Hand-over after the visit: table-top SCARA robot arm

The customer sells automation kit from a catalogue to technical schools, labs and small assembly shops. They want a four-axis SCARA arm for pick-and-place, light pressing and teaching. They expect 300 a year at a middle price: buyers compare quotes, but accuracy makes the sale.

**Work**
- Reach 400 mm, lift 150 mm. Payload 2 kg at full speed, 5 kg at most.
- Speeds: shoulder 600°/s, elbow 375°/s, lift 1,300 mm/s, tool roll 1,667°/s.
- Cover everything from 150 to 400 mm out, 110° to either side of straight ahead.
- Repeat within ±0.02 mm. Press with 100 N along the lift.

**Fit**
- Table: four M8 on a 150 mm square. Base within 250 x 200 mm, controller plug removed.
- At most 650 mm high and 16 kg, so that one teacher can carry it.
- Existing grippers clamp on a 16 mm h7 round seat, 30 mm long, with a flat.
- The controller is a separate cabinet, already chosen. It drives four 200 V servo axes, 800 W in all, gives 24 V and 5 V, and ends in a 42-pole plug of size 10 B.
- Sixteen signal wires of 0.2 mm² and two 6 mm air lines must reach the outer arm.

**Use**
- Dry rooms, 5 to 40 °C, with students nearby. ISO 10218-1 applies.
- A loaded tool must not drop when power fails, and staff must be able to free it by hand.
- Positions must survive a year switched off.
- Any leads left exposed get snagged: allow 150 N sideways where they meet the outer arm.

The customer has CNC mills and lathes, sheet-metal work, a welding bay, 3D printers and an assembly room. Regular suppliers do castings, extrusions, mouldings, gears, grinding, electronics, finishing and catalogue parts.

---

**What the numbers ask for**

Stretched out with 2 kg, the arm has about 1 kg m² about the shoulder: 2.3 kg at 0.4 m, an estimated 6.5 kg of forearm at 0.3 m, and 2 kg of inner arm at 0.1 m. At 600°/s (10.5 rad/s) that is ½ × 1 × 10.5² = 55 J. The shoulder's rotor and wave generator, at 51 times the speed, add an estimated 0.00007 × 51² = 0.18 kg m², or 10 J: 65 J in all. With 5 kg, the weights tilt the shoulder bearing with about 42 N m; pressing upwards with 100 N at 0.4 m adds 40, in all 82 N m. These two cases size the joints and the stops.

**1. Only the tool shaft rises**

Lifting the whole arm on a column would mean holding 8.8 kg of arm plus 5 kg: 135 N before it accelerates. A vertical shaft at the forearm's end, the quill, weighs 0.3 kg, so the lift holds 5.3 × 9.81 = 52 N. The quill wins.

**2. Two equal links of 200 mm**

With the elbow bent to 142°, equal links bring the tool in to 2 × 200 × cos 71° = 130 mm. Links of 250 and 150 mm would stop at 161 mm, outside the 150 mm target. The shoulder turns ±114°.

**3. Shoulder and elbow without backlash**

A planetary gearhead with 3 arcminutes of play moves the tool 0.35 mm at 400 mm, far over ±0.02 mm. Strain wave reducers with built-in crossed roller bearings carry both joints. The 82 N m is only about 1,200 N across the shoulder's 70 mm ring.

- Shoulder: 400 W, size 20, true ratio 51:1. 600°/s needs 5,100 rpm of the motor's 6,000. The motor's rated 1.27 N m × 51 = 65 N m before losses, so the reducer sets the limits of 25 N m rated and 56 N m peak. The peak reaches top speed in about 0.2 s.
- Elbow: 200 W, size 14, 81:1, so 5,063 rpm. The shoulder's swing puts 10.5² × 0.2 × (2.3 × 0.2 + 6.5 × 0.1) ≈ 24 N m on a bent elbow, under its 30 N m peak. With 5 kg, both joints run at 80% speed, which gives the same torque.

**4. One shaft that lifts and rolls**

A ball screw spline does both jobs on one 16 mm shaft, which is also the tool seat. Its lead is 16 mm.

- Lift: 1,300 mm/s turns the screw nut at 4,875 rpm. On a 16 mm shaft that is a DN of 78,000, so the high-speed type (100,000) is ordered. A 100 W motor drives it 36:40. Its 0.32 N m gives 0.32 × 40/36 × 2π/0.016 = 140 N before losses, against the 100 N asked. At full lift and roll together the motor turns at 5,725 rpm.
- Roll: a second 100 W motor at 14.4:1 gives 4.6 N m before losses; the axis is rated at 3. A single belt stage from a 16-tooth pulley would need a 230-tooth wheel, 220 mm across, on a forearm 89 mm wide. Two stages, 16:72 and 20:64, fit.
- Both motors have brakes. With only the screw nut locked, the loaded quill would spin down through it. The lift brake holds 140 N against 52 N. A button on the forearm releases both, as long as the controller gives 24 V.

**5. Leads over the top**

Eleven leads and tubes pack into a 20 mm bundle. Taking them through the joints would need reducers with a larger hollow centre and motors beside the axis. A 32 mm conduit arches from base to forearm instead, its crown at 541 + 16 = 557 mm. A split clamp with a rubber insert under each fitting takes pull and twist off the plugs.

The conduit ends on a steel bracket, so the cover carries nothing. At 150 N sideways each 3 mm leg bends as half a portal: 75 N × 81 mm / 48 mm³ = 127 MPa at the foot holes. The conduit stands 68 mm behind the middle of the feet, which adds twist.

**6. Ends of travel**

The controller keeps the ranges; hard stops stand behind all but the roll's, 1° past the shoulder's range, 1.5° past the elbow's and 3 mm past the lift's. A shoulder buffer of 18 x 18 x 15 mm would allow ±127°, but take only 4.9 cm³ × 5 J/cm³ = 24 J of the 65 J. The buffers are therefore 28 mm wide, 18 mm high and 28 mm thick. The striker covers 16 mm of the height, so 12.5 cm³ × 5 J/cm³ = 63 J, still 2 J short. That costs the shoulder 13° and leaves 4° beyond the 110° asked. The arm is still braked electrically first, even if a drive drops out; an estimated 20 J then remain.

The stops alone don't keep the quill off the base or the forearm off the conduit. The controller also bars the quill's axis from a strip 220 mm wide and 250 mm deep behind the shoulder.

**7. Remembering position**

The four absolute encoders draw at most 0.4 mA from two lithium AA cells: 5.2 Ah / 0.4 mA = 13,000 h. The cells sit behind a hatch in the rear panel and are changed one at a time.

**Making 300 a year**

- Base: one hollow 6063 section, extruded, sawn to 188 mm and milled. A die-casting tool would be hard to repay at this volume, and milling from solid would waste most of the block. Everything cut into it is reached from the top, underside or ends.
- Inner arm, forearm frame, nut carrier and intermediate housing: 6061, milled from plate. The inner arm is 30 mm thick, pocketed 25 mm deep between 6 mm walls. The frame's reducer, motor and spline nut seats are bored in one set-up.
- Shoulder flange and joint caps: turned 6061. The flange's motor and reducer seats are bored in one chucking.
- Stops: milled, 6061 at the shoulder and C45 at the elbow; the shoulder's striker is C45. Buffers are cut from polyurethane.
- Four pulleys: turned from toothed 6061 bar. The intermediate shaft is C45 with ground seats.
- Panels, motor plates and bracket: laser-cut sheet; the bracket's top is bent.
- Cover: moulded ABS V0, 2.5 mm wall, 1.2° draft. It is 211 mm deep and 89 mm wide, where thermoforming would thin the sheet badly. Its side screw holes are drilled, which saves slides in the tool.
- Bought: motors, reducers, ball screw spline, belts, bearings, connectors, conduit and fasteners.

**Assembly and service**

1. Build the shoulder motor and reducer on their flange, lower them into the base, and add the stop.
2. Bolt on the inner arm with its striker and elbow stop; close the shoulder cap.
3. On the bench, fit the elbow drive, spline nut, intermediate shaft and roll belts to the frame.
4. Lower the quill with its screw nut and carrier. Run it by hand to centre the nut's ring, then tighten.
5. Fit the roll motor, then the lift motor, and tension their belts on the slots.
6. Join the forearm to the inner arm; close the elbow cap.
7. Fit bracket and harness, tie the leads, and thread the cover over the conduit.
8. Clamp the harness in the base, plug it to the rear panel, and close both ends.
9. Zero shoulder and elbow on pins, lift and roll on a gauge.

For service the cover lifts and tips back along the conduit. The harness loops let the rear panel come out 75 mm.

**Check against the brief**

- Reach 400 mm, lift 150 mm: met, 2 × 200 mm and 150 mm of travel.
- Payload: 2 kg at full speed met by calculation for the joints, with the quill's side load to be tested; 5 kg met for the joints with shoulder and elbow at 80%, but it loads the quill more, 5 × 0.4 × 8.4² = 141 N against 88 N: its bending has to be worked out.
- Speeds: met; every motor stays under 6,000 rpm.
- Work area: met. The inner limit is 130 mm, and the barred strip lies outside the area asked for.
- ±0.02 mm: to be tested.
- 100 N press: met downwards, 140 N before losses. Upwards with 5 kg on the tool it takes 152 N, which the motor gives only briefly. Question to the buyer before release: must such a press last? A 200 W lift motor would bring the total to 900 W.
- Table holes, tool seat, controller plug: met, with four 9 mm holes on 150 mm, 16 h7 x 30 mm with a flat, and 42 poles in size 10 B.
- Base: met, about 219 x 180 mm over the rear connector.
- Height: 557 mm with the arm straight; other poses to be tested.
- Mass: not shown. The estimate of 14 to 15 kg is too close to the 16 allowed; the parts must be added up, and the arm is to be weighed.
- 200 V, 800 W: met, 400 + 200 + 100 + 100.
- Wires and air: met, sixteen of 0.2 mm² and two 6 mm tubes.
- Dry rooms, 5 to 40 °C: open. Three motors share a closed cover; how hot they get in a 40 °C room has to be worked out.
- Load held without power: met. Release by hand: met only while the controller gives 24 V; missed in a mains failure. Before release a 24 V battery must back up the button's feed alone, so that both brakes still close by themselves; its size has to be worked out.
- A year switched off: met by calculation, 13,000 h against 8,760.
- 150 N snag: to be tested; the bracket's stiffness decides it.
- ISO 10218-1: not yet met at the shoulder's stop. By calculation a buffer takes 63 J, against the 65 J of an unbraked hit at full speed, and a turning elbow can add more. Before release the buffers must grow to suit, and the stop must take that hit unaided, in a test with the drive's braking off. After any such hit the buffer, reducer and zero must be checked. The rest is to be assessed together with the controller.
- Price: not costed; parts and labour must be priced before release. The cover's mould is the tool that 300 a year repay most slowly.

Still open: at the bottom of its stroke the tip is 14 mm below the foot, so the arm needs a riser or a table edge. The model has no riser. The buyer must say which it will be; the 650 mm leave a riser 93 mm at most. Large grippers need their own limits near the base, to be set for each before use.

The model still has the 100 W lift motor and the 63 J shoulder buffers, and doesn't yet have the 24 V battery.

design.py (build123d, millimetres) builds the pieces and their assembly, and ends with product, the parts list, where each made piece names the folder of its shop programs. Its other words: bodies: what moves as one, the first standing still; joins: how the copies of a body hold; joints: a tree, each at 0 in the pose drawn; stops: copies that meet at the end of a range; couples: gears, screws, belts and cables; cables: drawn only; order: each copy with the way it comes from, and how far; show: about six seconds of the product at work; stands: false if it is held, hung or bolted down; mounted: what a wall, door or bench holds; carries: the load of its use; yearly: how many are made in a year; spec: the ratings, loads, sizes and flows of such a product; drives: what moves each axis; tools: tool points with their payload; unit: two parts of one bought reducer or screw. Part 1 of 4:

FILE: design.py
"""Table-top SCARA robot: reach 400 mm, lift 150 mm, payload 2 kg at full speed and 5 kg at most. The arm lies stretched out along +x.

Its controller is a cabinet of its own, with the teach pendant on it; the arm's cables end at the inlet in the base.
"""

import functools
import math
from types import SimpleNamespace as Sizes

from build123d import *


# Axes
LINK = 200
SHOULDER_RANGE, ELBOW_RANGE, ROLL_RANGE, STROKE = 114, 142, 360, 150
SHOULDER_OVERRUN, ELBOW_OVERRUN, LIFT_OVERRUN = 1, 1.5, 3  # from each end of a range to its buffer
# Combined limit of shoulder and elbow, fixed in the controller for programs and jogging alike: the quill's axis stays out
# of this strip behind the shoulder, so that forearm and quill keep clear of conduit and base
KEEP_OUT_BACK, KEEP_OUT_W = 250, 220

# Shop sizes
PITCH = {3: 0.5, 4: 0.7, 5: 0.8, 8: 1.25}
TAP_DRILL = {3: 2.5, 4: 3.3, 5: 4.2, 8: 6.8}
CLEARANCE = {3: 3.4, 4: 4.5, 5: 5.5, 8: 9}
COUNTERBORE = {3: 6, 4: 8, 5: 9.5}
CAP_HEAD = {3: 5.5, 4: 7, 5: 8.5, 8: 13}
KEY = {3: 2.5, 4: 3, 5: 4, 8: 6}
SINK_D = {3: 6.8, 4: 9}  # for ISO 10642
FIT = 0.03  # a pilot is this much under its bore
LEAD_IN = 0.5
REAM_STOCK, REAM_ROOM = 0.2, 0.6  # a reamed hole is drilled this much smaller and deeper
THIN, THICK, HEAVY = 1.9, 3.04, 4.76  # sheet of 14 and 11 gauge, and 3/16 inch
WASHER = 0.8

# Base: an extrusion along x, closed by two plates
BASE_BACK, BASE_FRONT, BASE_W, BASE_H, BASE_R = -129, 59, 124, 123, 4
BASE_WALL, BASE_ROOF, BASE_FLOOR, BASE_INNER_R, BASE_BOSS_R = 6, 10, 7, 9, 6
FOOT_W, FOOT_T, FOOT_BLEND, FOOT_PITCH, FOOT_SPOT = 180, 10, 15, 150, 17
BASE_MIDDLE = (BASE_BACK + BASE_FRONT) / 2
FOOT_HOLES = [(BASE_MIDDLE + i * FOOT_PITCH / 2, j * FOOT_PITCH / 2) for i in (-1, 1) for j in (-1, 1)]
FOOT_DOWEL_D, FOOT_DOWELS = 6, [(BASE_MIDDLE + i * 50, 82) for i in (-1, 1)]
END_SCREW_Y, END_SCREW_EDGE, END_THREAD, PLATE_INSET = 55.5, 7, 9, 0.5
END_SCREWS = [(0, END_SCREW_EDGE)] + [(j * END_SCREW_Y, z) for j in (-1, 1) for z in (END_SCREW_EDGE, BASE_H / 2, BASE_H - END_SCREW_EDGE)]

# Rear panel, seen from behind
INLET_AT, INLET_CUT, INLET_PITCH = (-28, 61), (35, 60), (32, 83)  # heavy-duty connector, size 10 B
HATCH_AT, HATCH, HATCH_WINDOW, HATCH_PITCH = (27, 75), (46, 74), (38, 56), 65  # two AA cells lie behind it
BOARD, BOARD_T, BOARD_PITCH, BOARD_HOLE, STANDOFF, STANDOFF_D = (42, 73), 1.6, (30, HATCH_PITCH), 3.2, 20, 4.2
PANEL_AIR, PANEL_USER_AT, PANEL_EARTHS = [(3, 30), (15, 16.5)], (32, 31), [(-28, 17), (40, 16)]
USER_BACK, USER_CUT, USER_PITCH, JACK_H = (27.5, 10.7), (28.2, 11.4), 33.3, 5  # D-sub, shell size A
BOARD_TRUNK, HEADER_H = (2.5, -19), 7
BOARD_HEADERS = {axis: (0, 19 - 8 * k) for k, axis in enumerate(("Lift", "Roll", "Elbow", "Shoulder"))}
AIR_THREAD, BUTTON_THREAD = 12, 7
CLINCH_D, STUD_D, STUD_L, LUG_ARM, LUG_BARREL = 5.4, 4, 10, 9, 8
INLET_SCREWS = [(INLET_AT[0] + i * INLET_PITCH[0] / 2, INLET_AT[1] + j * INLET_PITCH[1] / 2) for i in (-1, 1) for j in (-1, 1)]
HATCH_SCREWS = [(0, j * HATCH_PITCH / 2) for j in (-1, 1)]
BOARD_SCREWS = [(i * BOARD_PITCH[0] / 2, j * BOARD_PITCH[1] / 2) for i in (-1, 1) for j in (-1, 1)]
USER_SCREWS = [(i * USER_PITCH / 2, 0) for i in (-1, 1)]

# Junction plate, on two posts inside the rear panel: the conduit's harness plugs in here
JUNCTION_POSTS, JUNCTION_POST, JUNCTION_R = [(-1.3, 44), (-1.3, 68)], 50, 3
JUNCTION_PLATE = [(-47, 38), (11, 38), (11, 25), (47, 25), (47, 48), (5, 48), (5, 74), (-47, 74)]
JUNCTIONS = {"power": Sizes(at=(-28, 48), wide=24, high=10), "brake": Sizes(at=(-28, 65), wide=12, high=6), "user": Sizes(at=(29, 35), wide=22, high=8)}
JUNCTION_BACK, JUNCTION_FRONT, JUNCTION_WALL, JUNCTION_PLUG_L, EAR, EAR_BARB = 6, 9, 1, 5, (2, 4, 0.8), 0.5

# Conduit
CONDUIT_X, CONDUIT_D, FITTING_D, FITTING_H = -100, 32, 44, 38
FITTING_THREAD, FITTING_PITCH, FITTING_TAIL, FITTING_BORE = 32, 1.5, 10, 27
POWER_D, SIGNAL_D, BRAKE_D, EARTH_D, USER_D, AIR_D = 5.5, 4.5, 4, 3, 7, 6
BUNDLE_D = 20  # the eleven leads, packed tight
LANES = {  # angle and radius in the bundle, and diameter
    "brake": (11, 8, BRAKE_D), "roll power": (47, 7.2, POWER_D), "earth": (77, 8.5, EARTH_D), "left air": (110, 7, AIR_D), "elbow power": (157, 7.2, POWER_D),
    "elbow encoder": (196, 7.7, SIGNAL_D), "lift encoder": (230, 7.7, SIGNAL_D), "user": (277, 6.5, USER_D), "roll encoder": (324, 7.7, SIGNAL_D),
    "lift power": (199, 2.7, POWER_D), "right air": (355, 3.2, AIR_D),
}

# Harness anchors: under each fitting a split clamp squeezes the bundle in a flanged rubber insert; x from the bundle's axis
INSERT_WALL, INSERT_SQUEEZE, INSERT_FLANGE_D, INSERT_FLANGE = 2, 0.5, 27, 1.5
ANCHOR_L, ANCHOR_W, ANCHOR_H, ANCHOR_R, ANCHOR_RECESS, ANCHOR_THREAD, ANCHOR_SPACER = 23, 48, 10, 3, 2, 8, 8
ANCHOR_SCREWS, BASE_ANCHOR_X = [(18, j * 19) for j in (-1, 1)], CONDUIT_X + 3
YOKE_D, YOKE_W, YOKE_EAR, YOKE_SCREW_Y, YOKE_BLEND = 28, 42, 6, 17, 2.5
ANCHOR_SEAT_D, YOKE_H = BUNDLE_D + 2 * (INSERT_WALL - INSERT_SQUEEZE), ANCHOR_H - ANCHOR_RECESS

# Servo motors, with the flange sizes of their class
FRAME_60 = dict(side=60, corner=7, plate=7, pilot=50, pcd=70, holes=(45, 135, 225, 315), shaft=14, reach=30, drum=30, cap=24, socket=24)
FRAME_40 = dict(side=40, corner=3, plate=5, pilot=30, pcd=46, holes=(45, 225), shaft=8, reach=25, drum=17, cap=22, socket=10)
SHOULDER_MOTOR = Sizes(**FRAME_60, body=75, brake=0, end_socket=False)
ELBOW_MOTOR = Sizes(**FRAME_60, body=56, brake=0, end_socket=True)
LIFT_MOTOR = ROLL_MOTOR = Sizes(**FRAME_40, body=52, brake=28, end_socket=False)  # both braked, or the quill could spin down through its locked screw nut
PILOT_H, SHAFT_FLAT, MOTOR_KEY, MOTOR_KEY_L, MOTOR_KEY_Z = 3, 3.5, 5, 18, 19
MOTOR_SEAL, MOTOR_GROOVE = (54, 1.5), (2.381, 1.15)  # an O-ring under the flange of each geared motor
SOCKET, PLUG_DEPTH, PLUG_L = (8, 12, 8), 5, 9
PLUG_NOSES = {"power": (5, 9), "encoder": (3, 10), "brake": (6, 6), "button": (4, 7)}  # of power, encoder and brake, none goes into another's socket

# Hat-type strain wave reducers of sizes 20 and 14; heights from the flexspline's brim
SHOULDER_GEAR = Sizes(d=90, spline=70, mesh=51, brim=3, ring=19, race=21.5, high=29, cam=19, cam_from=14, outer=(84, 12), inner=(62, 16), brim_seal=(76, 1), face_seal=(53, 1), ratio=50)
ELBOW_GEAR = Sizes(d=70, spline=50, mesh=35.5, brim=2.5, ring=16.5, race=17.5, high=23.5, cam=21.5, cam_from=15, outer=(64, 8), inner=(44, 8), brim_seal=(56, 1), face_seal=(37.5, 0.8), ratio=80)
CAM_WASHER_D, CAM_WASHER_T, CAM_SPIGOT, CAM_PCD = 26, 3, 2, 20

# Shoulder flange
FLANGE_D, FLANGE_T, FLANGE_PCD, FLANGE_SCREWS = 116, 12, 104, 8
FLANGE_SPIGOT_D, FLANGE_SPIGOT, FLANGE_RECESS, MOTOR_THREAD, GEAR_THREAD = 94, 3, 2, 8.5, 7.5
SHOULDER_ZERO_ANGLE, FLANGE_DOWEL_D = 45, 5  # one hole takes the base's dowel from below and the zeroing pin from above
SHOULDER_GEAR_Z = BASE_H + FLANGE_T - FLANGE_RECESS

# Shoulder stop: a piece of a ring behind the reducer, with a buffer on each end; a wedge under the inner arm meets them
STOP_INNER_R, STOP_OUTER_R, STOP_ANGLE, STOP_H, STOP_HEEL = 46, 75, 29, 22, FLANGE_T - 1
HEEL_W, STOP_SCREW, STOP_DOWEL_D, STOP_DOWEL_L, STOP_DOWEL_ANGLE, STOP_DOWEL_DEPTH = 18, 5, 6, 24, 13, 13
SHOULDER_BUFFER, BUFFER_R = (28, 18, 28), 1  # takes 63 J in 12 degrees, which end before the arm is at the conduit's fitting
STRIKER_L, STRIKER_H = 24, 17
STRIKER_W, STRIKER_FOOT, STRIKER_SCREW, STRIKER_SCREW_Y = 54, 9, 5, 21
STRIKER_X = 65  # its flanks then cover the buffers' whole width

# Elbow stop: a block let into the inner arm, whose post has a buffer on each side; two screw heads on the forearm meet them
ELBOW_STOP = Sizes(back=-54, front=-36, wide=52, sunk=4, foot=7.5, buffer=-45, screw=4, dog=8, radius=48)
STOP_POST, STOP_R, STOP_PLAY, ELBOW_BUFFER, ELBOW_STOP_SCREW_Y, STOP_THREAD = 10, 3.5, 0.1, (18, 12, 10), 20, 10

# Inner arm
ARM_Z, ARM_T, ARM_SHOULDER_R, ARM_ELBOW_R, ARM_EDGE = 158, 30, 52, 42, 2
ARM_POCKET, ARM_POCKET_DEPTH, ARM_WALL, ARM_RIB, POCKET_R = (83, 142), 25, 6, 10, 8
SHOULDER_SEAT = SHOULDER_GEAR_Z + SHOULDER_GEAR.high - ARM_Z
ELBOW_SEAT, SHOULDER_WEB, ELBOW_WEB, STRIKER_THREAD = 3, 11.5, 8, 12
CAP_T, CAP_SCREWS, CAP_THREAD, CAP_JACKS = 3, 4, 6.5, (0, 180)
CAP_ENTRY, CAP_LEAD_IN, CAP_PLAY, CAP_WALL, CAP_LAND, CAP_CORD, CAP_GROOVE = 6, 1, 0.1, 3.75, 1.5, 2, (2.65, 1.6)
SHOULDER_CAP = Sizes(d=92, well=70, pcd=84, seal=46.5, bore=50, well_depth=ARM_T - SHOULDER_SEAT - SHOULDER_WEB)
ELBOW_CAP = Sizes(d=74, well=52, pcd=66, seal=31.5, bore=35, well_depth=ARM_T - ELBOW_SEAT - ELBOW_WEB)
ZERO_X, ZERO_D, ZERO_DEPTH = -59, 5, 10  # a pin through the forearm's lug zeroes the elbow

# Forearm frame; x from the elbow's axis, heights from its underside
FRAME_Z, FRAME_T, FRAME_R, FRAME_BAND, FRAME_RIM_R = 204, 27, 43, 16, 41.6
LUG_X, LUG_W, LUG_R, FRAME_BLEND = -65, 24, 5, 6
FRAME_FLOOR, ELBOW_MOTOR_SEAT, MOTOR_POCKET, MOTOR_POCKET_R = 12, 15, 63, 10.5
ELBOW_MOTOR_THREAD, FRAME_DOG_THREAD, NUT_THREAD = 6.5, 12, 7.5
# Roll and lift are zeroed on a gauge that sits on the tool seat's flat, is pinned to the frame and lies against its underside; a tick marks the flat's side
GAUGE_X, GAUGE_DEPTH, TICK_Y, TICK = LINK - 38, 8, 37, (8, 0.8, 0.3)
ELBOW_GEAR_Z = ARM_Z + ARM_T - ELBOW_SEAT + ELBOW_GEAR.high
FRAME_BAYS, BELT_ROOM, PINION_ROOM = [(57, 100, 40), (92, 146, 62)], 32.5, 12  # from, to, width
COVER_SCREWS, COVER_SCREW_Z, COVER_THREAD = [37 + 70 * k for k in range(3)], 20.5, 6.5

# Belt drives, 3GT
BELT_PITCH, BELT_CORD, BELT_BACK, PULLEY_RIM, PULLEY_FLANGE = 3, 0.38, 1.2, 2, 1
GROOVE_DEPTH, GROOVE_R, FLANK_R, FLANK_OFFSET, TIP_R = 1.14, 0.85, 1.52, 0.61, 0.25  # the 3GT tooth form
LIFT_BELT = Sizes(length=264, wide=9, driver=36, driven=40, hub=12)
FIRST_BELT = Sizes(length=264, wide=9, driver=16, driven=72, hub=8)
SECOND_BELT = Sizes(length=297, wide=15, driver=20, driven=64)
PULLEY_HUB_D, PULLEY_SLIT, CLAMP_X, CLAMP_SEAT, CLAMP_DOWN, SET_SCREW = 20, 0.8, 6.5, 3.5, 3.6, 6
PULLEY_STAND_OFF = 1  # from a motor's pilot to its pulley's hub, set on a feeler gauge
NUT_SPIGOT, PULLEY_BORE, PULLEY_SINK = 1.5, 17, 3.5
SECOND_BELT_Z, FIRST_BELT_Z, LIFT_BELT_Z = 229, 247.5, 262  # lower edge of each belt's track


def pitch_radius(teeth):
    return teeth * BELT_PITCH / math.tau


def tip_radius(teeth):
    return round(pitch_radius(teeth) - BELT_CORD, 2)


def centres(belt):
    """The distance between two pulleys at which their belt is taut."""
    small, large, span = pitch_radius(belt.driver), pitch_radius(belt.driven), belt.length / 4
    for _ in range(20):
        lean = math.asin((large - small) / span)
        span = (belt.length - math.pi * (large + small) - 2 * lean * (large - small)) / (2 * math.cos(lean))
    return round(span, 1)


PINION_X = LINK - centres(SECOND_BELT)
ROLL_MOTOR_X = PINION_X - centres(FIRST_BELT)
LIFT_MOTOR_X = LINK - centres(LIFT_BELT)

# Intermediate shaft, in two 6000 bearings
BEARING = Sizes(bore=10, inner=15, d=26, wide=8)
BEARING_GAP, HOUSING_D, HOUSING_LIP, HOUSING_LIP_D, HOUSING_SUNK, HOUSING_EAR = 3, 32, 1.5, 23, 8, 6
HOUSING_SCREW_Y, HOUSING_EAR_R, HOUSING_SINK, HOUSING_PLAY, TRAVEL, CLIP_ROOM = 24, 6, (10, 6.5), 0.2, 4, (18, 2.7)
HOUSING_RELIEF, BEARING_FLOAT = 0.3, 0.2  # under the housing's foot and over its bearings, so that it seats on its ears alone
HOUSING_Z = FRAME_Z + FRAME_FLOOR - HOUSING_SUNK
BEARING_STACK = 2 * BEARING.wide + BEARING_GAP
CLIP_D, CLIP_T, CLIP_GROOVE, PINION_TAIL, SPACER_D, SPACER_BORE = 9.6, 1, 1.1, 2.2, 14, 10.1
JOURNAL_D = BEARING.bore + 0.006  # k5
PINION_SEAT_D, PINION_SEAT, PINION_PRESS, PINION_KEY, PINION_KEY_L, PINION_KEYSEAT, PINION_THREAD = 10, 9, 0.02, 3, 22, 1.8, 10
WHEEL_RECESS_D, WHEEL_DISH, PINION_GAP, PINION_WASHER_D, PINION_WASHER_T = 17, (24, 58, 5), 0.5, 16, 3

# Motor plates, on slots to tension the belts; the roll motor's also follows the intermediate housing
MOTOR_PLATE, MOTOR_PLATE_R, MOTOR_PLATE_SLOT, PLATE_TRAVEL, POST, POST_THREAD = (44, 64), 4, 5, 7, 35, 9.5
MOTOR_PLATE_SCREWS = [(i * 12, j * 26) for i in (-1, 1) for j in (-1, 1)]

# Ball screw spline, 16 mm with a lead of 16; the tool seat is 16 h7
QUILL_D, QUILL_Z, QUILL_L, QUILL_SEAT, NUT_SLEEVE_D, SPLINE_NUT_Z = 16, 119, 339, 30, 34, 181
QUILL_BORE, LEAD, TRACK_R, TRACK_DEPTH = 11, 16, 1.3, 0.8
NUT_RING_D, NUT_RING, NUT_FLANGE_D, NUT_FLANGE, NUT_PCD, NUT_END_D, NUT_END_PCD, NUT_SCREWS = 48, 12, 64, 6, 56, 32, 25, 6
COLLAR_D, COLLAR_T = 30, 8
COLLAR_SLIT, COLLAR_SCREW_X, COLLAR_HEAD_SEAT, COLLAR_NOTCH = 1.5, 11.5, 4.5, 6.35
LIFT_BUFFER_D, LIFT_BUFFER_T, LIFT_BUFFER_BORE = 28, 4, QUILL_D - 0.4
SNAP_WIRE, SNAP_GAP, SNAP_PLAY, SNAP_RECESS = 1.6, 3, 0.1, 2.9  # each collar bears on a DIN 7993 ring in a groove of the quill
SNAP_SEAT = SNAP_WIRE / 2 + SNAP_PLAY
SNAP_DOWN = SNAP_RECESS + SNAP_SEAT - SNAP_WIRE / math.sqrt(2)
LIFT_STOP = COLLAR_T + LIFT_BUFFER_T
LIFT_UP = SPLINE_NUT_Z - (QUILL_Z + QUILL_SEAT + LIFT_STOP) - LIFT_OVERRUN
SCREW_NUT_TOP = QUILL_Z + QUILL_L - LIFT_STOP + LIFT_UP - STROKE - LIFT_OVERRUN

# Screw nut carrier; x from the quill
CARRIER_H, CARRIER_R, CARRIER_DECK, CARRIER_RECESS, CARRIER_BORE, CARRIER_LEG = 53, 40, 9, 2, 44, -48
RAIL_END, RAIL_IN, RAIL_OUT, RAIL_T = -97, 22, 34, 12
CARRIER_SCREWS = [(x, j * y) for x, y in ((-30, 33), (25.5, 25.5)) for j in (-1, 1)]
CARRIER_DOWELS, DOWEL_D, DOWEL_L, DOWEL_DEPTH = [(-41, j * 33) for j in (-1, 1)], 4, 12, 7
CARRIER_SINK, CARRIER_THREAD, CARRIER_BLEND, DOWEL_PRESS = 9, 9, 10, 0.02
NUT_FLOAT = 0.4  # the screw nut's ring is centred by the quill, which is run up and down before its screws are tightened
CARRIER_TOP = FRAME_Z + FRAME_T + CARRIER_H

# Conduit bracket: two legs and a bent top, which shows through the cover's roof
LEG_Y, LEG_FOOT, LEG_HEAD, LEG_KNEE, LEG_SCREWS, LEG_SCREW_Z, LEG_THREAD = 33, (48, 88), (8, 88), 80, (54, 82), 21.5, 8.5
LEG_RECESS_R, LEG_HEAD_SCREWS, LEG_HEAD_SCREW_DOWN, LEG_WINDOW = 4.5, (18, 78), 13, [(76, 76), (76, 152), (60, 152), (60, 76)]
BRACKET_Z, BRACKET_FRONT, BRACKET_FLANGE, BRACKET_BEND, BRACKET_TONGUE = 400.5, 99, 20, 3, 26
AIR_FITTINGS, BUTTON_X, USER_X, BRACKET_EARTH = [(40, j * 13) for j in (-1, 1)], 63, 86, (68, 15)
BUTTON_H, BUTTON_PLUG = 14, (10, 12, 7)

# Tie points: a web between two slots in each leg, and a neck in a tab that is bent down from the top; heights from the table
TIE_BAND, TIE_HEAD, TIE_WEB, TIE_SLOT = (2.5, 1), (3.5, 4.5, 4.5), 4.5, (4, 3.1)
LEG_TIE_X, LOW_TIE_Z, HIGH_TIE_Z = 52, 338, 360
TAB_X, TAB_Y, TAB_W, TAB_L, TAB_TIE_Z = -33, -3, 12, 71, 335

# Cover; heights from its rim
COVER_R, COVER_H, COVER_DRAFT, COVER_EDGE, COVER_WALL = 44.5, 185, 1.2, 6, 2.5
ROOF_FLAT, ROOF_R, ROOF_SWEEP, NOSE_R = 75, 270, 25, 98
TURRET_H, TURRET_R, TURRET_L, TURRET_SLOPE, TURRET_BLEND = 211, 20, 115, 8, 3
WINDOW_R, WINDOW_FRONT, WINDOW_DRAFT = 24, 95, 3
COVER_Z = FRAME_Z + FRAME_BAND

UP, DOWN = (Align.CENTER, Align.CENTER, Align.MIN), (Align.CENTER, Align.CENTER, Align.MAX)
FLIP = Rot(180, 0, 0)


# ---------------------------------------------------------------- features


def circle_of(pcd, count, centre=(0, 0)):
    """Holes on a bolt circle, half a step off the x axis."""
    return at_angles(pcd, [(k + 0.5) * 360 / count for k in range(count)], centre)


def at_angles(pcd, angles, centre=(0, 0)):
    return [(centre[0] + pcd / 2 * math.cos(math.radians(a)), centre[1] + pcd / 2 * math.sin(math.radians(a))) for a in angles]


def shifted(points, x, y=0):
    return [(u + x, v + y) for u, v in points]


def broken(points):
    """The corners of an outline; one with a third number is chamfered by it."""
    corners = []
    for k, (r, z, *size) in enumerate(points):
        for other in (points[k - 1], points[(k + 1) % len(points)]) if size else ():
            share = size[0] / math.dist((r, z), other[:2])
            corners.append((r + (other[0] - r) * share, z + (other[1] - z) * share))
        corners += [] if size else [(r, z)]
    return corners


def turned(points):
    """Revolves the half section (radius, height) about z."""
    with BuildSketch(Plane.XZ) as section:
        Polygon(*broken(points), align=None)
    revolve(section.sketch, Axis.Z)


def top(z, points=((0, 0),)):
    """Places for holes that go down from the height z."""
    return [Pos(x, y, z) for x, y in points]


def under(z, points=((0, 0),)):
    """Places for holes that go up from the height z."""
    return [Pos(x, y, z) * FLIP for x, y in points]


def flanks(y, xs, z):
    """Places for holes that go in from both sides."""
    return [Pos(x, j * y, z) * Rot(-90 * j, 0, 0) for j in (-1, 1) for x in xs]


def bore(places, d, depth, lead_in=0):
    with Locations(*places):
        Cylinder(d / 2, depth, align=DOWN, mode=Mode.SUBTRACT)
        if lead_in:
            Cone(d / 2, d / 2 + lead_in, lead_in, align=DOWN, mode=Mode.SUBTRACT)


def drilled(places, d, depth):
    """A blind hole that ends in the drill's point."""
    bore(places, d, depth)
    with Locations(*[place * Pos(0, 0, -depth) for place in places]):
        Cone(0, d / 2, 0.3 * d, align=DOWN, mode=Mode.SUBTRACT)


def tapped(places, size, depth):
    """A blind thread, drilled two pitches deeper."""
    drilled(places, TAP_DRILL[size], depth + 2 * PITCH[size])
    bore(places, size, depth)


def reamed(places, d, depth):
    drilled(places, round(d - REAM_STOCK, 1), depth + REAM_ROOM)
    bore(places, d, depth)


def countersunk(places, size, depth):
    with Locations(*places):
        CounterSinkHole(CLEARANCE[size] / 2, SINK_D[size] / 2, depth, counter_sink_angle=90)


def corners_at(sketch, points):
    return [v for v in sketch.vertices() if any(math.dist((v.X, v.Y), p) < 0.01 for p in points)]


def belt_line(r0, r1, span):
    """The outline round two circles, the first at the origin, the second at x = span."""
    lean = math.asin((r1 - r0) / span)
    a, b = [(x - r * math.sin(lean), r * math.cos(lean)) for x, r in ((0, r0), (span, r1))]
    with BuildSketch() as outline:
        with BuildLine():
            Line(a, b)
            ThreePointArc(b, (span + r1, 0), (b[0], -b[1]))
            Line((b[0], -b[1]), (a[0], -a[1]))
            ThreePointArc((a[0], -a[1]), (-r0, 0), a)
        make_face()
    return outline.sketch


# ---------------------------------------------------------------- base


def base_section():
    """The extrusion: x across the base, y up."""
    with BuildSketch() as section:
        Rectangle(BASE_W, BASE_H, align=(Align.CENTER, Align.MIN))
        Rectangle(FOOT_W, FOOT_T, align=(Align.CENTER, Align.MIN))
        fillet(corners_at(section, [(j * BASE_W / 2, BASE_H) for j in (-1, 1)]), BASE_R)
        fillet(corners_at(section, [(j * BASE_W / 2, FOOT_T) for j in (-1, 1)]), FOOT_BLEND)
        fillet(corners_at(section, [(j * FOOT_W / 2, FOOT_T) for j in (-1, 1)]), 1)
        with Locations((0, BASE_FLOOR)):
            RectangleRounded(BASE_W - 2 * BASE_WALL, BASE_H - BASE_FLOOR - BASE_ROOF, BASE_INNER_R, align=(Align.CENTER, Align.MIN), mode=Mode.SUBTRACT)
        before = [(v.X, v.Y) for v in section.vertices()]
        with Locations(END_SCREWS[0], (-END_SCREW_Y, BASE_H / 2), (END_SCREW_Y, BASE_H / 2)):
            Circle(BASE_BOSS_R)
        fillet([v for v in section.vertices() if v not in corners_at(section, before)], 2)
    return section.sketch


FRONT_FACE = Plane((BASE_FRONT, 0, 0), x_dir=(0, 1, 0), z_dir=(1, 0, 0)).location
REAR_FACE = Plane((BASE_BACK, 0, 0), x_dir=(0, -1, 0), z_dir=(-1, 0, 0)).location
SHOULDER_ZERO = at_angles(FLANGE_PCD, [SHOULDER_ZERO_ANGLE])


def make_base_housing():
    with BuildPart() as base:
        extrude(Plane.YZ.offset(BASE_BACK) * base_section(), BASE_FRONT - BASE_BACK, dir=(1, 0, 0))
        bore(top(BASE_H), FLANGE_SPIGOT_D, BASE_ROOF, LEAD_IN)
        bore(top(BASE_H, FLANGE_HOLES), 5, BASE_ROOF + 2)
        reamed(top(BASE_H, SHOULDER_ZERO), FLANGE_DOWEL_D - DOWEL_PRESS, DOWEL_L / 2)
        bore(top(BASE_H, [(CONDUIT_X, 0)]), FITTING_THREAD, BASE_ROOF)
        countersunk(top(BASE_H, shifted(ANCHOR_SCREWS, BASE_ANCHOR_X)), 3, BASE_ROOF)
        # Table: four M8 on a 150 mm square, and two dowels
        bore(top(FOOT_T + FOOT_BLEND, FOOT_HOLES), FOOT_SPOT, FOOT_BLEND)
        bore(top(FOOT_T, FOOT_HOLES), CLEARANCE[8], FOOT_T)
        bore(top(FOOT_T, FOOT_DOWELS), FOOT_DOWEL_D, FOOT_T)
        tapped([face * place for face in (FRONT_FACE, REAR_FACE) for place in top(0, END_SCREWS)], 4, END_THREAD)
    return base.part


def end_plate_outline():
    with BuildSketch() as outline:
        with Locations((0, BASE_H / 2)):
            RectangleRounded(BASE_W - 2 * PLATE_INSET, BASE_H - 2 * PLATE_INSET, BASE_R - PLATE_INSET)
        with Locations(*END_SCREWS):
            Circle(CLEARANCE[4] / 2, mode=Mode.SUBTRACT)
    return outline.sketch


def make_front_plate():
    with BuildPart() as plate:
        extrude(end_plate_outline(), THIN)
    return plate.part


def rear_panel_outline():
    with BuildSketch() as outline:
        add(end_plate_outline())
        for at, size in ((INLET_AT, INLET_CUT), (HATCH_AT, HATCH_WINDOW), (PANEL_USER_AT, USER_CUT)):
            with Locations(at):
                RectangleRounded(*size, 1.5, mode=Mode.SUBTRACT)
        with Locations(*PANEL_AIR):
            Circle(AIR_THREAD / 2 + 0.2, mode=Mode.SUBTRACT)
        with Locations(*JUNCTION_POSTS):
            Circle(CLEARANCE[4] / 2, mode=Mode.SUBTRACT)
    return outline.sketch


PANEL_THREADS = shifted(HATCH_SCREWS, *HATCH_AT) + shifted(USER_SCREWS, *PANEL_USER_AT)
PANEL_STANDOFFS = shifted(BOARD_SCREWS, *HATCH_AT)


def make_rear_panel():
    with BuildPart() as panel:
        extrude(rear_panel_outline(), THICK)
        bore(top(THICK, PANEL_THREADS), 3, THICK)
        bore(top(THICK, INLET_SCREWS), CLINCH_D, THICK)
        bore(top(THICK, PANEL_EARTHS), STUD_D, THICK)
        bore(top(THICK, PANEL_STANDOFFS), STANDOFF_D, THICK)
    return panel.part


def junction_outline():
    with BuildSketch() as outline:
        Polygon(*JUNCTION_PLATE, align=None)
        fillet(outline.vertices(), JUNCTION_R)
        with Locations(*JUNCTION_POSTS):
            Circle(CLEARANCE[4] / 2, mode=Mode.SUBTRACT)
        for junction in JUNCTIONS.values():
            with Locations(junction.at):
                RectangleRounded(junction.wide + 2 * EAR[0] + 0.3, junction.high + 0.3, 0.5, mode=Mode.SUBTRACT)
    return outline.sketch


def make_junction_plate():
    with BuildPart() as plate:
        extrude(junction_outline(), THIN)
    return plate.part


def hatch_outline():
    with BuildSketch() as outline:
        RectangleRounded(*HATCH, 4)
        with Locations(*HATCH_SCREWS):
            Circle(CLEARANCE[3] / 2, mode=Mode.SUBTRACT)
    return outline.sketch


def make_battery_hatch():
    """A plain lid: the board stays on the panel, and its cells face the window."""
    with BuildPart() as hatch:
        extrude(hatch_outline(), THIN)
    return hatch.part


def make_encoder_board():
    with BuildPart() as board:
        Box(*BOARD, BOARD_T, align=UP)
        bore(top(BOARD_T, BOARD_SCREWS), BOARD_HOLE, BOARD_T)
    return board.part


FLANGE_OUTSIDE = [(FLANGE_D / 2, FLANGE_T, 1), (FLANGE_D / 2, 0, 0.3), ((FLANGE_SPIGOT_D - FIT) / 2, 0), ((FLANGE_SPIGOT_D - FIT) / 2, -FLANGE_SPIGOT, LEAD_IN)]
FLANGE_INSIDE = [(SHOULDER_MOTOR.pilot / 2, -FLANGE_SPIGOT, LEAD_IN), (SHOULDER_MOTOR.pilot / 2, FLANGE_T - FLANGE_RECESS, 0.3), (SHOULDER_GEAR.d / 2, FLANGE_T - FLANGE_RECESS), (SHOULDER_GEAR.d / 2, FLANGE_T, LEAD_IN)]


FLANGE_HOLES = circle_of(FLANGE_PCD, FLANGE_SCREWS)
SHOULDER_STOP_SCREWS = sorted(FLANGE_HOLES)[:2]  # the two rear flange screws also hold the stop
STOP_DOWELS = at_angles(FLANGE_PCD, [180 + j * STOP_DOWEL_ANGLE for j in (-1, 1)])
STRIKER_SCREWS = [(STRIKER_X, j * STRIKER_SCREW_Y) for j in (-1, 1)]
ELBOW_STOP_SCREWS = [(ELBOW_STOP.buffer, j * ELBOW_STOP_SCREW_Y) for j in (-1, 1)]


def elbow_dogs():
    """The limit screws, whose heads touch a buffer just past the range."""
    aside = STOP_POST / 2 + ELBOW_BUFFER[2] + CAP_HEAD[ELBOW_STOP.dog] / 2
    angle = 180 - ELBOW_RANGE - ELBOW_OVERRUN - math.degrees(math.asin(aside / ELBOW_STOP.radius))
    return at_angles(2 * ELBOW_STOP.radius, (-angle, angle))


def motor_screws(motor, centre=(0, 0)):
    return at_angles(motor.pcd, motor.holes, centre)


def motor_groove(place):
    """The O-ring's groove round a motor's pilot."""
    middle, wide = sum(MOTOR_SEAL) / 2, MOTOR_GROOVE[0]
    with BuildSketch() as groove:
        Circle(middle + wide / 2)
        Circle(middle - wide / 2, mode=Mode.SUBTRACT)
    return place * groove.sketch


def make_shoulder_flange():
    """Centres the motor from below and the reducer from above."""
    with BuildPart() as flange:
        turned(FLANGE_OUTSIDE + FLANGE_INSIDE)
        bore(top(FLANGE_T, FLANGE_HOLES), CLEARANCE[5], FLANGE_T)
        bore(top(FLANGE_T, SHOULDER_ZERO), FLANGE_DOWEL_D + FIT, FLANGE_T)
        bore(top(FLANGE_T, STOP_DOWELS), STOP_DOWEL_D - DOWEL_PRESS, FLANGE_T)
        tapped(top(FLANGE_T - FLANGE_RECESS, circle_of(*SHOULDER_GEAR.outer)), 3, GEAR_THREAD)
        tapped(under(-FLANGE_SPIGOT, motor_screws(SHOULDER_MOTOR)), 4, MOTOR_THREAD)
        extrude(motor_groove(Pos(Z=-FLANGE_SPIGOT)), MOTOR_GROOVE[1], mode=Mode.SUBTRACT)
    return flange.part


def shoulder_stop_outline():
    """A piece of a ring round the reducer, with radial ends."""
    with BuildSketch() as outline:
        Circle(STOP_OUTER_R)
        Circle(STOP_INNER_R, mode=Mode.SUBTRACT)
        Polygon((0, 0), *at_angles(4 * STOP_OUTER_R, (180 - STOP_ANGLE, 180 + STOP_ANGLE)), align=None, mode=Mode.INTERSECT)
    return outline.sketch


def heel_outline():
    with BuildSketch() as outline:
        Circle(STOP_OUTER_R)
        Circle(FLANGE_D / 2 + STOP_PLAY, mode=Mode.SUBTRACT)
        Rectangle(FLANGE_D, HEEL_W, align=(Align.MAX, Align.CENTER), mode=Mode.INTERSECT)
    return outline.sketch


def make_shoulder_stop():
    """Two dowels take the blow, and two screws hold it down; its heel hangs behind the flange's rim. The origin is on the joint's axis."""
    with BuildPart() as block:
        extrude(shoulder_stop_outline(), STOP_H, dir=(0, 0, 1))
        extrude(heel_outline(), STOP_HEEL, dir=(0, 0, -1))
        bore(top(STOP_H, SHOULDER_STOP_SCREWS), CLEARANCE[STOP_SCREW], STOP_H)
        bore(top(STOP_H, SHOULDER_STOP_SCREWS), COUNTERBORE[STOP_SCREW], STOP_SCREW)
        reamed(under(0, STOP_DOWELS), STOP_DOWEL_D + FIT, STOP_DOWEL_DEPTH)
    return block.part


def striker_foot(play=0):
    with BuildSketch() as outline:
        with Locations((STRIKER_X, 0)):
            RectangleRounded(STRIKER_L + play, STRIKER_W + play, STOP_R + play / 2)
    return outline.sketch


def striker_wedge():
    """Each flank lies flat on its buffer just past the range."""
    lean = math.radians(180 - STOP_ANGLE - SHOULDER_RANGE - SHOULDER_OVERRUN)
    inner, outer = [(x, x * math.tan(lean) - SHOULDER_BUFFER[2] / math.cos(lean)) for x in (STRIKER_X - STRIKER_L / 2, STRIKER_X + STRIKER_L / 2)]
    with BuildSketch() as wedge:
        Polygon(*[(x, -y) for x, y in (inner, outer)], outer, inner, align=None)
        fillet(wedge.vertices(), 1)
    return wedge.sketch


def make_shoulder_striker():
    """Its foot is let into the inner arm's underside, which is z = 0."""
    with BuildPart() as striker:
        extrude(striker_foot(), STRIKER_FOOT)
        extrude(striker_wedge(), STRIKER_H, dir=(0, 0, -1))
        bore(under(0, STRIKER_SCREWS), CLEARANCE[STRIKER_SCREW], STRIKER_FOOT)
        bore(under(0, STRIKER_SCREWS), COUNTERBORE[STRIKER_SCREW], STRIKER_SCREW)
    return striker.part


def elbow_stop_outline(play=0):
    with BuildSketch() as outline:
        with Locations(((ELBOW_STOP.back + ELBOW_STOP.front) / 2, 0)):
            RectangleRounded(ELBOW_STOP.front - ELBOW_STOP.back + play, ELBOW_STOP.wide + play, STOP_R + play / 2)
    return outline.sketch


def post_outline():
    with BuildSketch() as post:
        add(elbow_stop_outline())
        Rectangle(2 * FLANGE_D, STOP_POST, mode=Mode.INTERSECT)
    return post.sketch


def make_elbow_stop():
    """A foot with sunk screws, which is let into the inner arm, and the post between the buffers; the origin is on the joint's axis."""
    with BuildPart() as block:
        extrude(elbow_stop_outline(), ELBOW_STOP.foot, dir=(0, 0, 1))
        extrude(post_outline(), ELBOW_STOP.foot + ELBOW_BUFFER[1], dir=(0, 0, 1))
        bore(top(ELBOW_STOP.foot, ELBOW_STOP_SCREWS), CLEARANCE[ELBOW_STOP.screw], ELBOW_STOP.foot)
        bore(top(ELBOW_STOP.foot, ELBOW_STOP_SCREWS), COUNTERBORE[ELBOW_STOP.screw], ELBOW_STOP.screw)
    return block.part


def stop_buffer(wide, high, thick):
    with BuildPart() as buffer:
        with BuildSketch():
            RectangleRounded(wide, high, BUFFER_R)
        extrude(amount=thick)
    return buffer.part


def make_shoulder_buffer():
    return stop_buffer(*SHOULDER_BUFFER)


def make_stop_buffer():
    return stop_buffer(*ELBOW_BUFFER)


CAM_WASHER_OUTSIDE = [(CAM_WASHER_D / 2, CAM_WASHER_T, 0.3), (CAM_WASHER_D / 2, 0, 0.3), (SHOULDER_MOTOR.shaft / 2 - 0.1, 0), (SHOULDER_MOTOR.shaft / 2 - 0.1, -CAM_SPIGOT, 0.3)]


def make_cam_washer():
    """Ties the wave generator to the end of the motor's shaft."""
    with BuildPart() as washer:
        turned(CAM_WASHER_OUTSIDE + [(CLEARANCE[4] / 2, -CAM_SPIGOT), (CLEARANCE[4] / 2, CAM_WASHER_T)])
        bore(top(CAM_WASHER_T, circle_of(CAM_PCD, 3)), CLEARANCE[3], CAM_WASHER_T + CAM_SPIGOT)
    return washer.part


# ---------------------------------------------------------------- inner arm


def arm_outline(inset=0):
    return belt_line(ARM_SHOULDER_R - inset, ARM_ELBOW_R - inset, LINK)


def arm_pockets():
    with BuildSketch() as pockets:
        add(arm_outline(ARM_WALL))
        with Locations((sum(ARM_POCKET) / 2, 0)):
            Rectangle(ARM_POCKET[1] - ARM_POCKET[0], 2 * ARM_SHOULDER_R, mode=Mode.INTERSECT)
            Rectangle(LINK, ARM_RIB, mode=Mode.SUBTRACT)
        fillet(pockets.vertices(), POCKET_R)
    return pockets.sketch


ELBOW = (LINK, 0)


def make_inner_arm():
    with BuildPart() as arm:
        extrude(arm_outline(), ARM_T)
        fillet(arm.edges().group_by(Axis.Z)[-1], ARM_EDGE)
        chamfer(arm.edges().group_by(Axis.Z)[0], LEAD_IN)
        extrude(arm_pockets(), ARM_POCKET_DEPTH, mode=Mode.SUBTRACT)
        # Shoulder: the circular spline's seat below, screw well and cap above
        bore(under(0), SHOULDER_GEAR.spline, SHOULDER_SEAT, LEAD_IN)
        bore(top(ARM_T), SHOULDER_CAP.well, SHOULDER_CAP.well_depth)
        bore(top(ARM_T - SHOULDER_CAP.well_depth), SHOULDER_CAP.bore, SHOULDER_WEB, CAP_LEAD_IN)
        bore(top(ARM_T), SHOULDER_CAP.d, CAP_T)
        bore(under(0, circle_of(*SHOULDER_GEAR.inner)), CLEARANCE[3], SHOULDER_SEAT + SHOULDER_WEB)
        tapped(top(ARM_T - CAP_T, circle_of(SHOULDER_CAP.pcd, CAP_SCREWS)), 3, CAP_THREAD)
        extrude(striker_foot(STOP_PLAY), STRIKER_FOOT, mode=Mode.SUBTRACT)
        tapped(under(STRIKER_FOOT, STRIKER_SCREWS), STRIKER_SCREW, STRIKER_THREAD)
        bore(top(ARM_T, SHOULDER_ZERO), ZERO_D, ARM_T)
        # Elbow: the same, upside down
        bore(top(ARM_T, [ELBOW]), ELBOW_GEAR.spline, ELBOW_SEAT, LEAD_IN)
        bore(under(0, [ELBOW]), ELBOW_CAP.well, ELBOW_CAP.well_depth)
        bore(under(ELBOW_CAP.well_depth, [ELBOW]), ELBOW_CAP.bore, ELBOW_WEB, CAP_LEAD_IN)
        bore(under(0, [ELBOW]), ELBOW_CAP.d, CAP_T)
        bore(top(ARM_T, circle_of(*ELBOW_GEAR.inner, ELBOW)), CLEARANCE[3], ELBOW_SEAT + ELBOW_WEB)
        tapped(under(CAP_T, circle_of(ELBOW_CAP.pcd, CAP_SCREWS, ELBOW)), 3, CAP_THREAD)
        extrude(Pos(LINK, 0, ARM_T) * elbow_stop_outline(STOP_PLAY), -ELBOW_STOP.sunk, mode=Mode.SUBTRACT)
        tapped(top(ARM_T - ELBOW_STOP.sunk, shifted(ELBOW_STOP_SCREWS, LINK)), ELBOW_STOP.screw, STOP_THREAD)
        reamed(top(ARM_T, [(LINK + ZERO_X, 0)]), ZERO_D, ZERO_DEPTH)
    return arm.part


def cap_end(cap):
    return CAP_T - cap.well_depth - CAP_ENTRY


def cap_groove(cap):
    """The O-ring groove's side toward the plug's end."""
    return cap_end(cap) + CAP_LAND


def cap_outside(cap):
    """From the plug's end up to the outer face."""
    plug, rim = cap.bore / 2 - CAP_PLAY, cap.d / 2 - 0.15
    return [(plug, cap_end(cap), LEAD_IN), (plug, 0), (rim, 0, 0.3), (rim, CAP_T, 0.3)]


def joint_cap(cap):
    """Flush with the arm. Its plug seals the grease room inside the output screws; two M3 screws jack it out."""
    hollow = cap.bore / 2 - CAP_WALL
    with BuildPart() as lid:
        turned([(0, 0), (hollow, 0), (hollow, cap_end(cap)), *cap_outside(cap), (0, CAP_T)])
        with BuildSketch(Plane.XY.offset(cap_groove(cap))):
            Circle(cap.bore / 2)
            Circle(cap.bore / 2 - CAP_GROOVE[1], mode=Mode.SUBTRACT)
        extrude(amount=CAP_GROOVE[0], mode=Mode.SUBTRACT)
        with Locations(*top(CAP_T, circle_of(cap.pcd, CAP_SCREWS))):
            CounterSinkHole(CLEARANCE[3] / 2, SINK_D[3] / 2, counter_sink_angle=90)
        bore(top(CAP_T, at_angles(cap.pcd, CAP_JACKS)), 3, CAP_T)
    return lid.part


def make_shoulder_cap():
    return joint_cap(SHOULDER_CAP)


def make_elbow_cap():
    return joint_cap(ELBOW_CAP)


# ---------------------------------------------------------------- forearm

QUILL = (LINK, 0)
HOUSING_SCREWS = [(0, j * HOUSING_SCREW_Y) for j in (-1, 1)]


def frame_outline(radius=FRAME_R, recesses=False):
    with BuildSketch() as outline:
        add(belt_line(radius, radius, LINK))
        Rectangle(-LUG_X, LUG_W, align=(Align.MAX, Align.CENTER))
        fillet(corners_at(outline, [(LUG_X, j * LUG_W / 2) for j in (-1, 1)]), LUG_R)
        fillet([v for v in outline.vertices() if abs(abs(v.Y) - LUG_W / 2) < 0.01 and v.X > -radius], FRAME_BLEND)
        if recesses:
            with Locations(*[(sum(LEG_FOOT) / 2, j * (LEG_Y + 10)) for j in (-1, 1)]):
                RectangleRounded(LEG_FOOT[1] - LEG_FOOT[0] + 2 * LEG_RECESS_R, 20, LEG_RECESS_R, mode=Mode.SUBTRACT)
    return outline.sketch


def motor_pocket():
    with BuildSketch() as pocket:
        RectangleRounded(MOTOR_POCKET, MOTOR_POCKET, MOTOR_POCKET_R)
    return pocket.sketch


def belt_way():
    """Room for the second roll belt, from the pinion to the quill."""
    return Pos(PINION_X, 0) * belt_line(PINION_ROOM, BELT_ROOM, LINK - PINION_X)


def frame_bay(start, end, wide):
    with BuildSketch() as bay:
        with Locations(((start + end) / 2, 0)):
            RectangleRounded(end - start, wide, FRAME_BLEND)
    return bay.sketch


def frame_pocket():
    with BuildSketch() as pocket:
        add([frame_bay(*bay) for bay in FRAME_BAYS] + [belt_way()])
    return pocket.sketch


def housing_slot(d, y=0):
    with BuildSketch() as slot:
        with Locations((PINION_X, y)):
            SlotCenterToCenter(TRAVEL, d)
    return slot.sketch


def roll_tick():
    with BuildSketch() as tick:
        with Locations((LINK, TICK_Y)):
            SlotOverall(*TICK[:2], rotation=90)
    return tick.sketch


def make_forearm_frame():
    gear_seat, nut_screws = ELBOW_GEAR_Z - FRAME_Z, circle_of(NUT_PCD, NUT_SCREWS, QUILL)
    with BuildPart() as frame:
        extrude(frame_outline(), FRAME_BAND)
        extrude(frame_outline(FRAME_RIM_R, recesses=True), FRAME_T)
        extrude(Pos(Z=ELBOW_MOTOR_SEAT) * motor_pocket(), FRAME_T, mode=Mode.SUBTRACT)
        extrude(Pos(Z=FRAME_FLOOR) * frame_pocket(), FRAME_T, mode=Mode.SUBTRACT)
        # Elbow drive
        bore(under(0), ELBOW_GEAR.d, gear_seat, LEAD_IN)
        bore(top(ELBOW_MOTOR_SEAT), ELBOW_MOTOR.pilot, ELBOW_MOTOR_SEAT, LEAD_IN)
        bore(under(0, circle_of(*ELBOW_GEAR.outer)), 3, ELBOW_MOTOR_SEAT)
        tapped(top(ELBOW_MOTOR_SEAT, motor_screws(ELBOW_MOTOR)), 4, ELBOW_MOTOR_THREAD)
        extrude(motor_groove(Pos(Z=ELBOW_MOTOR_SEAT)), -MOTOR_GROOVE[1], mode=Mode.SUBTRACT)
        tapped(under(0, elbow_dogs()), ELBOW_STOP.dog, FRAME_DOG_THREAD)
        bore(top(FRAME_T, [(ZERO_X, 0)]), ZERO_D, FRAME_T)
        # Roll drive: the intermediate housing slides in its slot, and is locked from below
        extrude(Pos(Z=FRAME_FLOOR) * housing_slot(HOUSING_D + HOUSING_PLAY), -HOUSING_SUNK, mode=Mode.SUBTRACT)
        extrude(Pos(Z=FRAME_FLOOR) * housing_slot(CLIP_ROOM[0]), -HOUSING_SUNK - CLIP_ROOM[1], mode=Mode.SUBTRACT)
        for _, y in HOUSING_SCREWS:
            extrude(housing_slot(CLEARANCE[4], y), FRAME_FLOOR, mode=Mode.SUBTRACT)
            extrude(housing_slot(HOUSING_SINK[0], y), HOUSING_SINK[1], mode=Mode.SUBTRACT)
        tapped(top(FRAME_T, shifted(MOTOR_PLATE_SCREWS, ROLL_MOTOR_X)), 4, POST_THREAD)
        # Spline nut and carrier
        bore(top(FRAME_FLOOR, [QUILL]), NUT_RING_D, FRAME_FLOOR, LEAD_IN)
        tapped(top(FRAME_FLOOR, nut_screws), 4, NUT_THREAD)
        bore(under(0, shifted(CARRIER_SCREWS, LINK)), CLEARANCE[4], FRAME_T)
        bore(under(0, shifted(CARRIER_SCREWS, LINK)), COUNTERBORE[4], CARRIER_SINK)
        reamed(top(FRAME_T, shifted(CARRIER_DOWELS, LINK)), DOWEL_D - DOWEL_PRESS, DOWEL_DEPTH)
        reamed(under(0, [(GAUGE_X, 0)]), ZERO_D, GAUGE_DEPTH)
        extrude(roll_tick(), TICK[2], mode=Mode.SUBTRACT)
        # Cover and bracket
        tapped(flanks(FRAME_RIM_R, COVER_SCREWS, COVER_SCREW_Z), 3, COVER_THREAD)
        tapped(flanks(LEG_Y, LEG_SCREWS, LEG_SCREW_Z), 4, LEG_THREAD)
    return frame.part


def carrier_outline():
    with BuildSketch() as outline:
        Circle(CARRIER_R)
        half = [(0, CARRIER_R), (CARRIER_LEG, CARRIER_R), (RAIL_END, RAIL_OUT), (RAIL_END, RAIL_IN), (CARRIER_LEG, RAIL_IN)]
        Polygon(*half, *[(x, -y) for x, y in reversed(half)], align=None)
        fillet(corners_at(outline, [(CARRIER_LEG, j * RAIL_IN) for j in (-1, 1)]), CARRIER_BLEND)
        fillet(corners_at(outline, [(RAIL_END, j * y) for j in (-1, 1) for y in (RAIL_IN, RAIL_OUT)]), 2)
    return outline.sketch

def carrier_tunnel():
    """Room for both pulleys and their belts."""
    with BuildSketch() as tunnel:
        add(Pos(-LINK, 0) * belt_way())
        RectangleRounded(CARRIER_BLEND - RAIL_END, 2 * RAIL_IN, CARRIER_BLEND, align=(Align.MAX, Align.CENTER))
    return tunnel.sketch


def make_nut_carrier():
    """Stands over the pulleys, and holds the screw nut and, on two rails, the lift motor."""
    with BuildPart() as carrier:
        extrude(carrier_outline(), CARRIER_H)
        extrude(carrier_tunnel(), CARRIER_H - CARRIER_DECK, mode=Mode.SUBTRACT)
        with Locations((CARRIER_LEG, 0)):
            Box(-RAIL_END, 2 * CARRIER_R, CARRIER_H - RAIL_T, align=(Align.MAX, Align.CENTER, Align.MIN), mode=Mode.SUBTRACT)
        bore(top(CARRIER_H), NUT_FLANGE_D + NUT_FLOAT, CARRIER_RECESS, LEAD_IN)
        bore(top(CARRIER_H), CARRIER_BORE, CARRIER_DECK)
        bore(top(CARRIER_H, circle_of(NUT_PCD, NUT_SCREWS)), 4, CARRIER_DECK)
        bore(top(CARRIER_H, shifted(MOTOR_PLATE_SCREWS, LIFT_MOTOR_X - LINK)), 4, RAIL_T)
        tapped(under(0, CARRIER_SCREWS), 4, CARRIER_THREAD)
        reamed(under(0, CARRIER_DOWELS), DOWEL_D + FIT, DOWEL_DEPTH)
    return carrier.part


def motor_plate_outline(pilot=ROLL_MOTOR.pilot):
    with BuildSketch() as outline:
        RectangleRounded(*MOTOR_PLATE, MOTOR_PLATE_R)
        Circle(pilot / 2, mode=Mode.SUBTRACT)
        with Locations(*MOTOR_PLATE_SCREWS):
            SlotCenterToCenter(PLATE_TRAVEL, MOTOR_PLATE_SLOT, mode=Mode.SUBTRACT)
    return outline.sketch


def make_motor_plate():
    with BuildPart() as plate:
        extrude(motor_plate_outline(), HEAVY)
        bore(top(HEAVY, motor_screws(ROLL_MOTOR)), 4, HEAVY)
    return plate.part


def housing_outline():
    with BuildSketch() as outline:
        RectangleRounded(HOUSING_D + 3, 2 * (HOUSING_SCREW_Y + HOUSING_EAR_R), HOUSING_EAR_R)
    return outline.sketch


def make_intermediate_housing():
    """The shaft goes in from below with its bearings on; the frame's floor shuts them in."""
    with BuildPart() as housing:
        with Locations((0, 0, HOUSING_RELIEF)):
            Cylinder(HOUSING_D / 2, BEARING_STACK + HOUSING_LIP - HOUSING_RELIEF, align=UP)
        extrude(Pos(Z=HOUSING_SUNK) * housing_outline(), HOUSING_EAR)
        bore(under(HOUSING_SUNK, HOUSING_SCREWS), 4, HOUSING_EAR)
        bore(under(HOUSING_RELIEF), BEARING.d, BEARING_STACK + BEARING_FLOAT - HOUSING_RELIEF, LEAD_IN)
        bore(under(0), HOUSING_LIP_D, BEARING_STACK + HOUSING_LIP)
    return housing.part


def spacer_section(bore_d, d):
    return [(d / 2, BEARING_GAP, 0.2), (d / 2, 0, 0.2), (bore_d / 2, 0), (bore_d / 2, BEARING_GAP)]


OUTER_SPACER, INNER_SPACER = spacer_section(HOUSING_LIP_D, BEARING.d - 0.1), spacer_section(SPACER_BORE, SPACER_D)


def make_bearing_spacer():
    with BuildPart() as spacer:
        turned(OUTER_SPACER)
    return spacer.part


def make_inner_spacer():
    """The second bearing's inner ring is pressed home on it."""
    with BuildPart() as spacer:
        turned(INNER_SPACER)
    return spacer.part


# Each belt runs between two flanges at its small pulley; the large pulleys have none, so that the belt passes over them.


def face_width(belt):
    return belt.wide + 1


def rim_radius(teeth):
    return round(tip_radius(teeth) + PULLEY_RIM, 1)


@functools.cache
def toothed(teeth):
    """A 3GT pulley's outline: each groove is a root arc between two flank arcs, and the tips are rounded."""
    tip, turn = tip_radius(teeth), math.degrees(math.asin(FLANK_OFFSET / (FLANK_R - GROOVE_R)))
    root = Vector(tip - GROOVE_DEPTH + GROOVE_R, 0)
    flank = root + Vector(FLANK_R - GROOVE_R, 0).rotate(Axis.Z, -turn)
    with BuildSketch(mode=Mode.PRIVATE) as groove:
        with BuildLine():
            CenterArc(root, GROOVE_R, 180 - turn, 2 * turn)
            sides = [CenterArc((flank.X, j * flank.Y), FLANK_R, j * (180 - turn), j * (turn - 100)) for j in (-1, 1)]
            Line(sides[0] @ 1, sides[1] @ 1)
        make_face()
    with BuildSketch() as outline:
        Circle(tip)
        with Locations(*[Rot(Z=k * 360 / teeth) for k in range(teeth)]):
            add(groove.sketch, mode=Mode.SUBTRACT)
        fillet([v for v in outline.vertices() if math.hypot(v.X, v.Y) > tip - 0.001], TIP_R)
    return outline.sketch


def make_spline_nut_pulley():
    """Sits on the spline nut's upper end."""
    high, screws = face_width(SECOND_BELT), circle_of(NUT_END_PCD, NUT_SCREWS)
    with BuildPart() as pulley:
        extrude(Pos(Z=-NUT_SPIGOT) * toothed(SECOND_BELT.driven), high + NUT_SPIGOT)
        bore(top(high), PULLEY_BORE, high)
        bore(under(-NUT_SPIGOT), NUT_END_D, NUT_SPIGOT, 0.3)
        bore(top(high, screws), CLEARANCE[3], high)
        bore(top(high, screws), COUNTERBORE[3], 2 * PULLEY_SINK)
    return pulley.part


def make_screw_nut_pulley():
    """Hangs under the screw nut's lower end."""
    high, screws = face_width(LIFT_BELT), circle_of(NUT_END_PCD, NUT_SCREWS)
    with BuildPart() as pulley:
        extrude(toothed(LIFT_BELT.driven), high)
        bore(top(high), PULLEY_BORE, high)
        bore(top(high), NUT_END_D, NUT_SPIGOT, 0.3)
        bore(under(0, screws), CLEARANCE[3], high)
        bore(under(0, screws), COUNTERBORE[3], PULLEY_SINK)
    return pulley.part


WHEEL_FOOT = SECOND_BELT_Z + face_width(SECOND_BELT) - FIRST_BELT_Z
KEYWAY = PINION_SEAT_D / 2 + PINION_KEY - PINION_KEYSEAT + 0.2


def keyed_bore(foot, high):
    """Pressed on the pinion shaft, so the drive has no play and the key only backs the fit up."""
    bore(under(foot), PINION_SEAT_D, high - foot, 0.3)
    Box(KEYWAY, PINION_KEY + FIT, 4 * high, align=(Align.MIN, Align.CENTER, Align.CENTER), mode=Mode.SUBTRACT)


def make_pinion():
    with BuildPart() as pinion:
        extrude(toothed(SECOND_BELT.driver), face_width(SECOND_BELT))
        keyed_bore(0, face_width(SECOND_BELT))
    return pinion.part


def make_intermediate_pulley():
    """Its hub is the pinion's upper flange."""
    high, (hub, dish, deep) = face_width(FIRST_BELT), WHEEL_DISH
    with BuildPart() as pulley:
        extrude(toothed(FIRST_BELT.driven), high)
        bore(top(high), dish, deep)
        with Locations((0, 0, WHEEL_FOOT)):
            Cylinder(hub / 2, high - WHEEL_FOOT, align=UP)
        keyed_bore(WHEEL_FOOT, high)
        bore(top(high), WHEEL_RECESS_D, high - WHEEL_FOOT - PINION_SEAT - PINION_GAP)
    return pulley.part


PINION_TOP = face_width(SECOND_BELT) + PINION_SEAT
PINION_SHOULDER = HOUSING_Z + BEARING_STACK - SECOND_BELT_Z
PINION_CLIP = PINION_SHOULDER - BEARING_STACK
PINION_END = PINION_CLIP - PINION_TAIL
PINION_RIM = rim_radius(SECOND_BELT.driver)
PINION_HEAD = [((PINION_SEAT_D + PINION_PRESS) / 2, PINION_TOP, LEAD_IN), ((PINION_SEAT_D + PINION_PRESS) / 2, 0), (PINION_RIM, 0, 0.3)]
PINION_JOURNAL = [(PINION_RIM, -PULLEY_FLANGE), (SPACER_D / 2, -PULLEY_FLANGE), (SPACER_D / 2, PINION_SHOULDER), (JOURNAL_D / 2, PINION_SHOULDER), (JOURNAL_D / 2, PINION_END, 0.3)]


def pinion_keyseat():
    """Open at the shaft's end, where the washer closes it."""
    with BuildSketch(Plane.YZ.offset(PINION_SEAT_D / 2 - PINION_KEYSEAT)) as seat:
        with Locations((0, PINION_TOP + (PINION_KEY - PINION_KEY_L) / 2)):
            SlotOverall(PINION_KEY_L + PINION_KEY, PINION_KEY, rotation=90)
    return seat.sketch
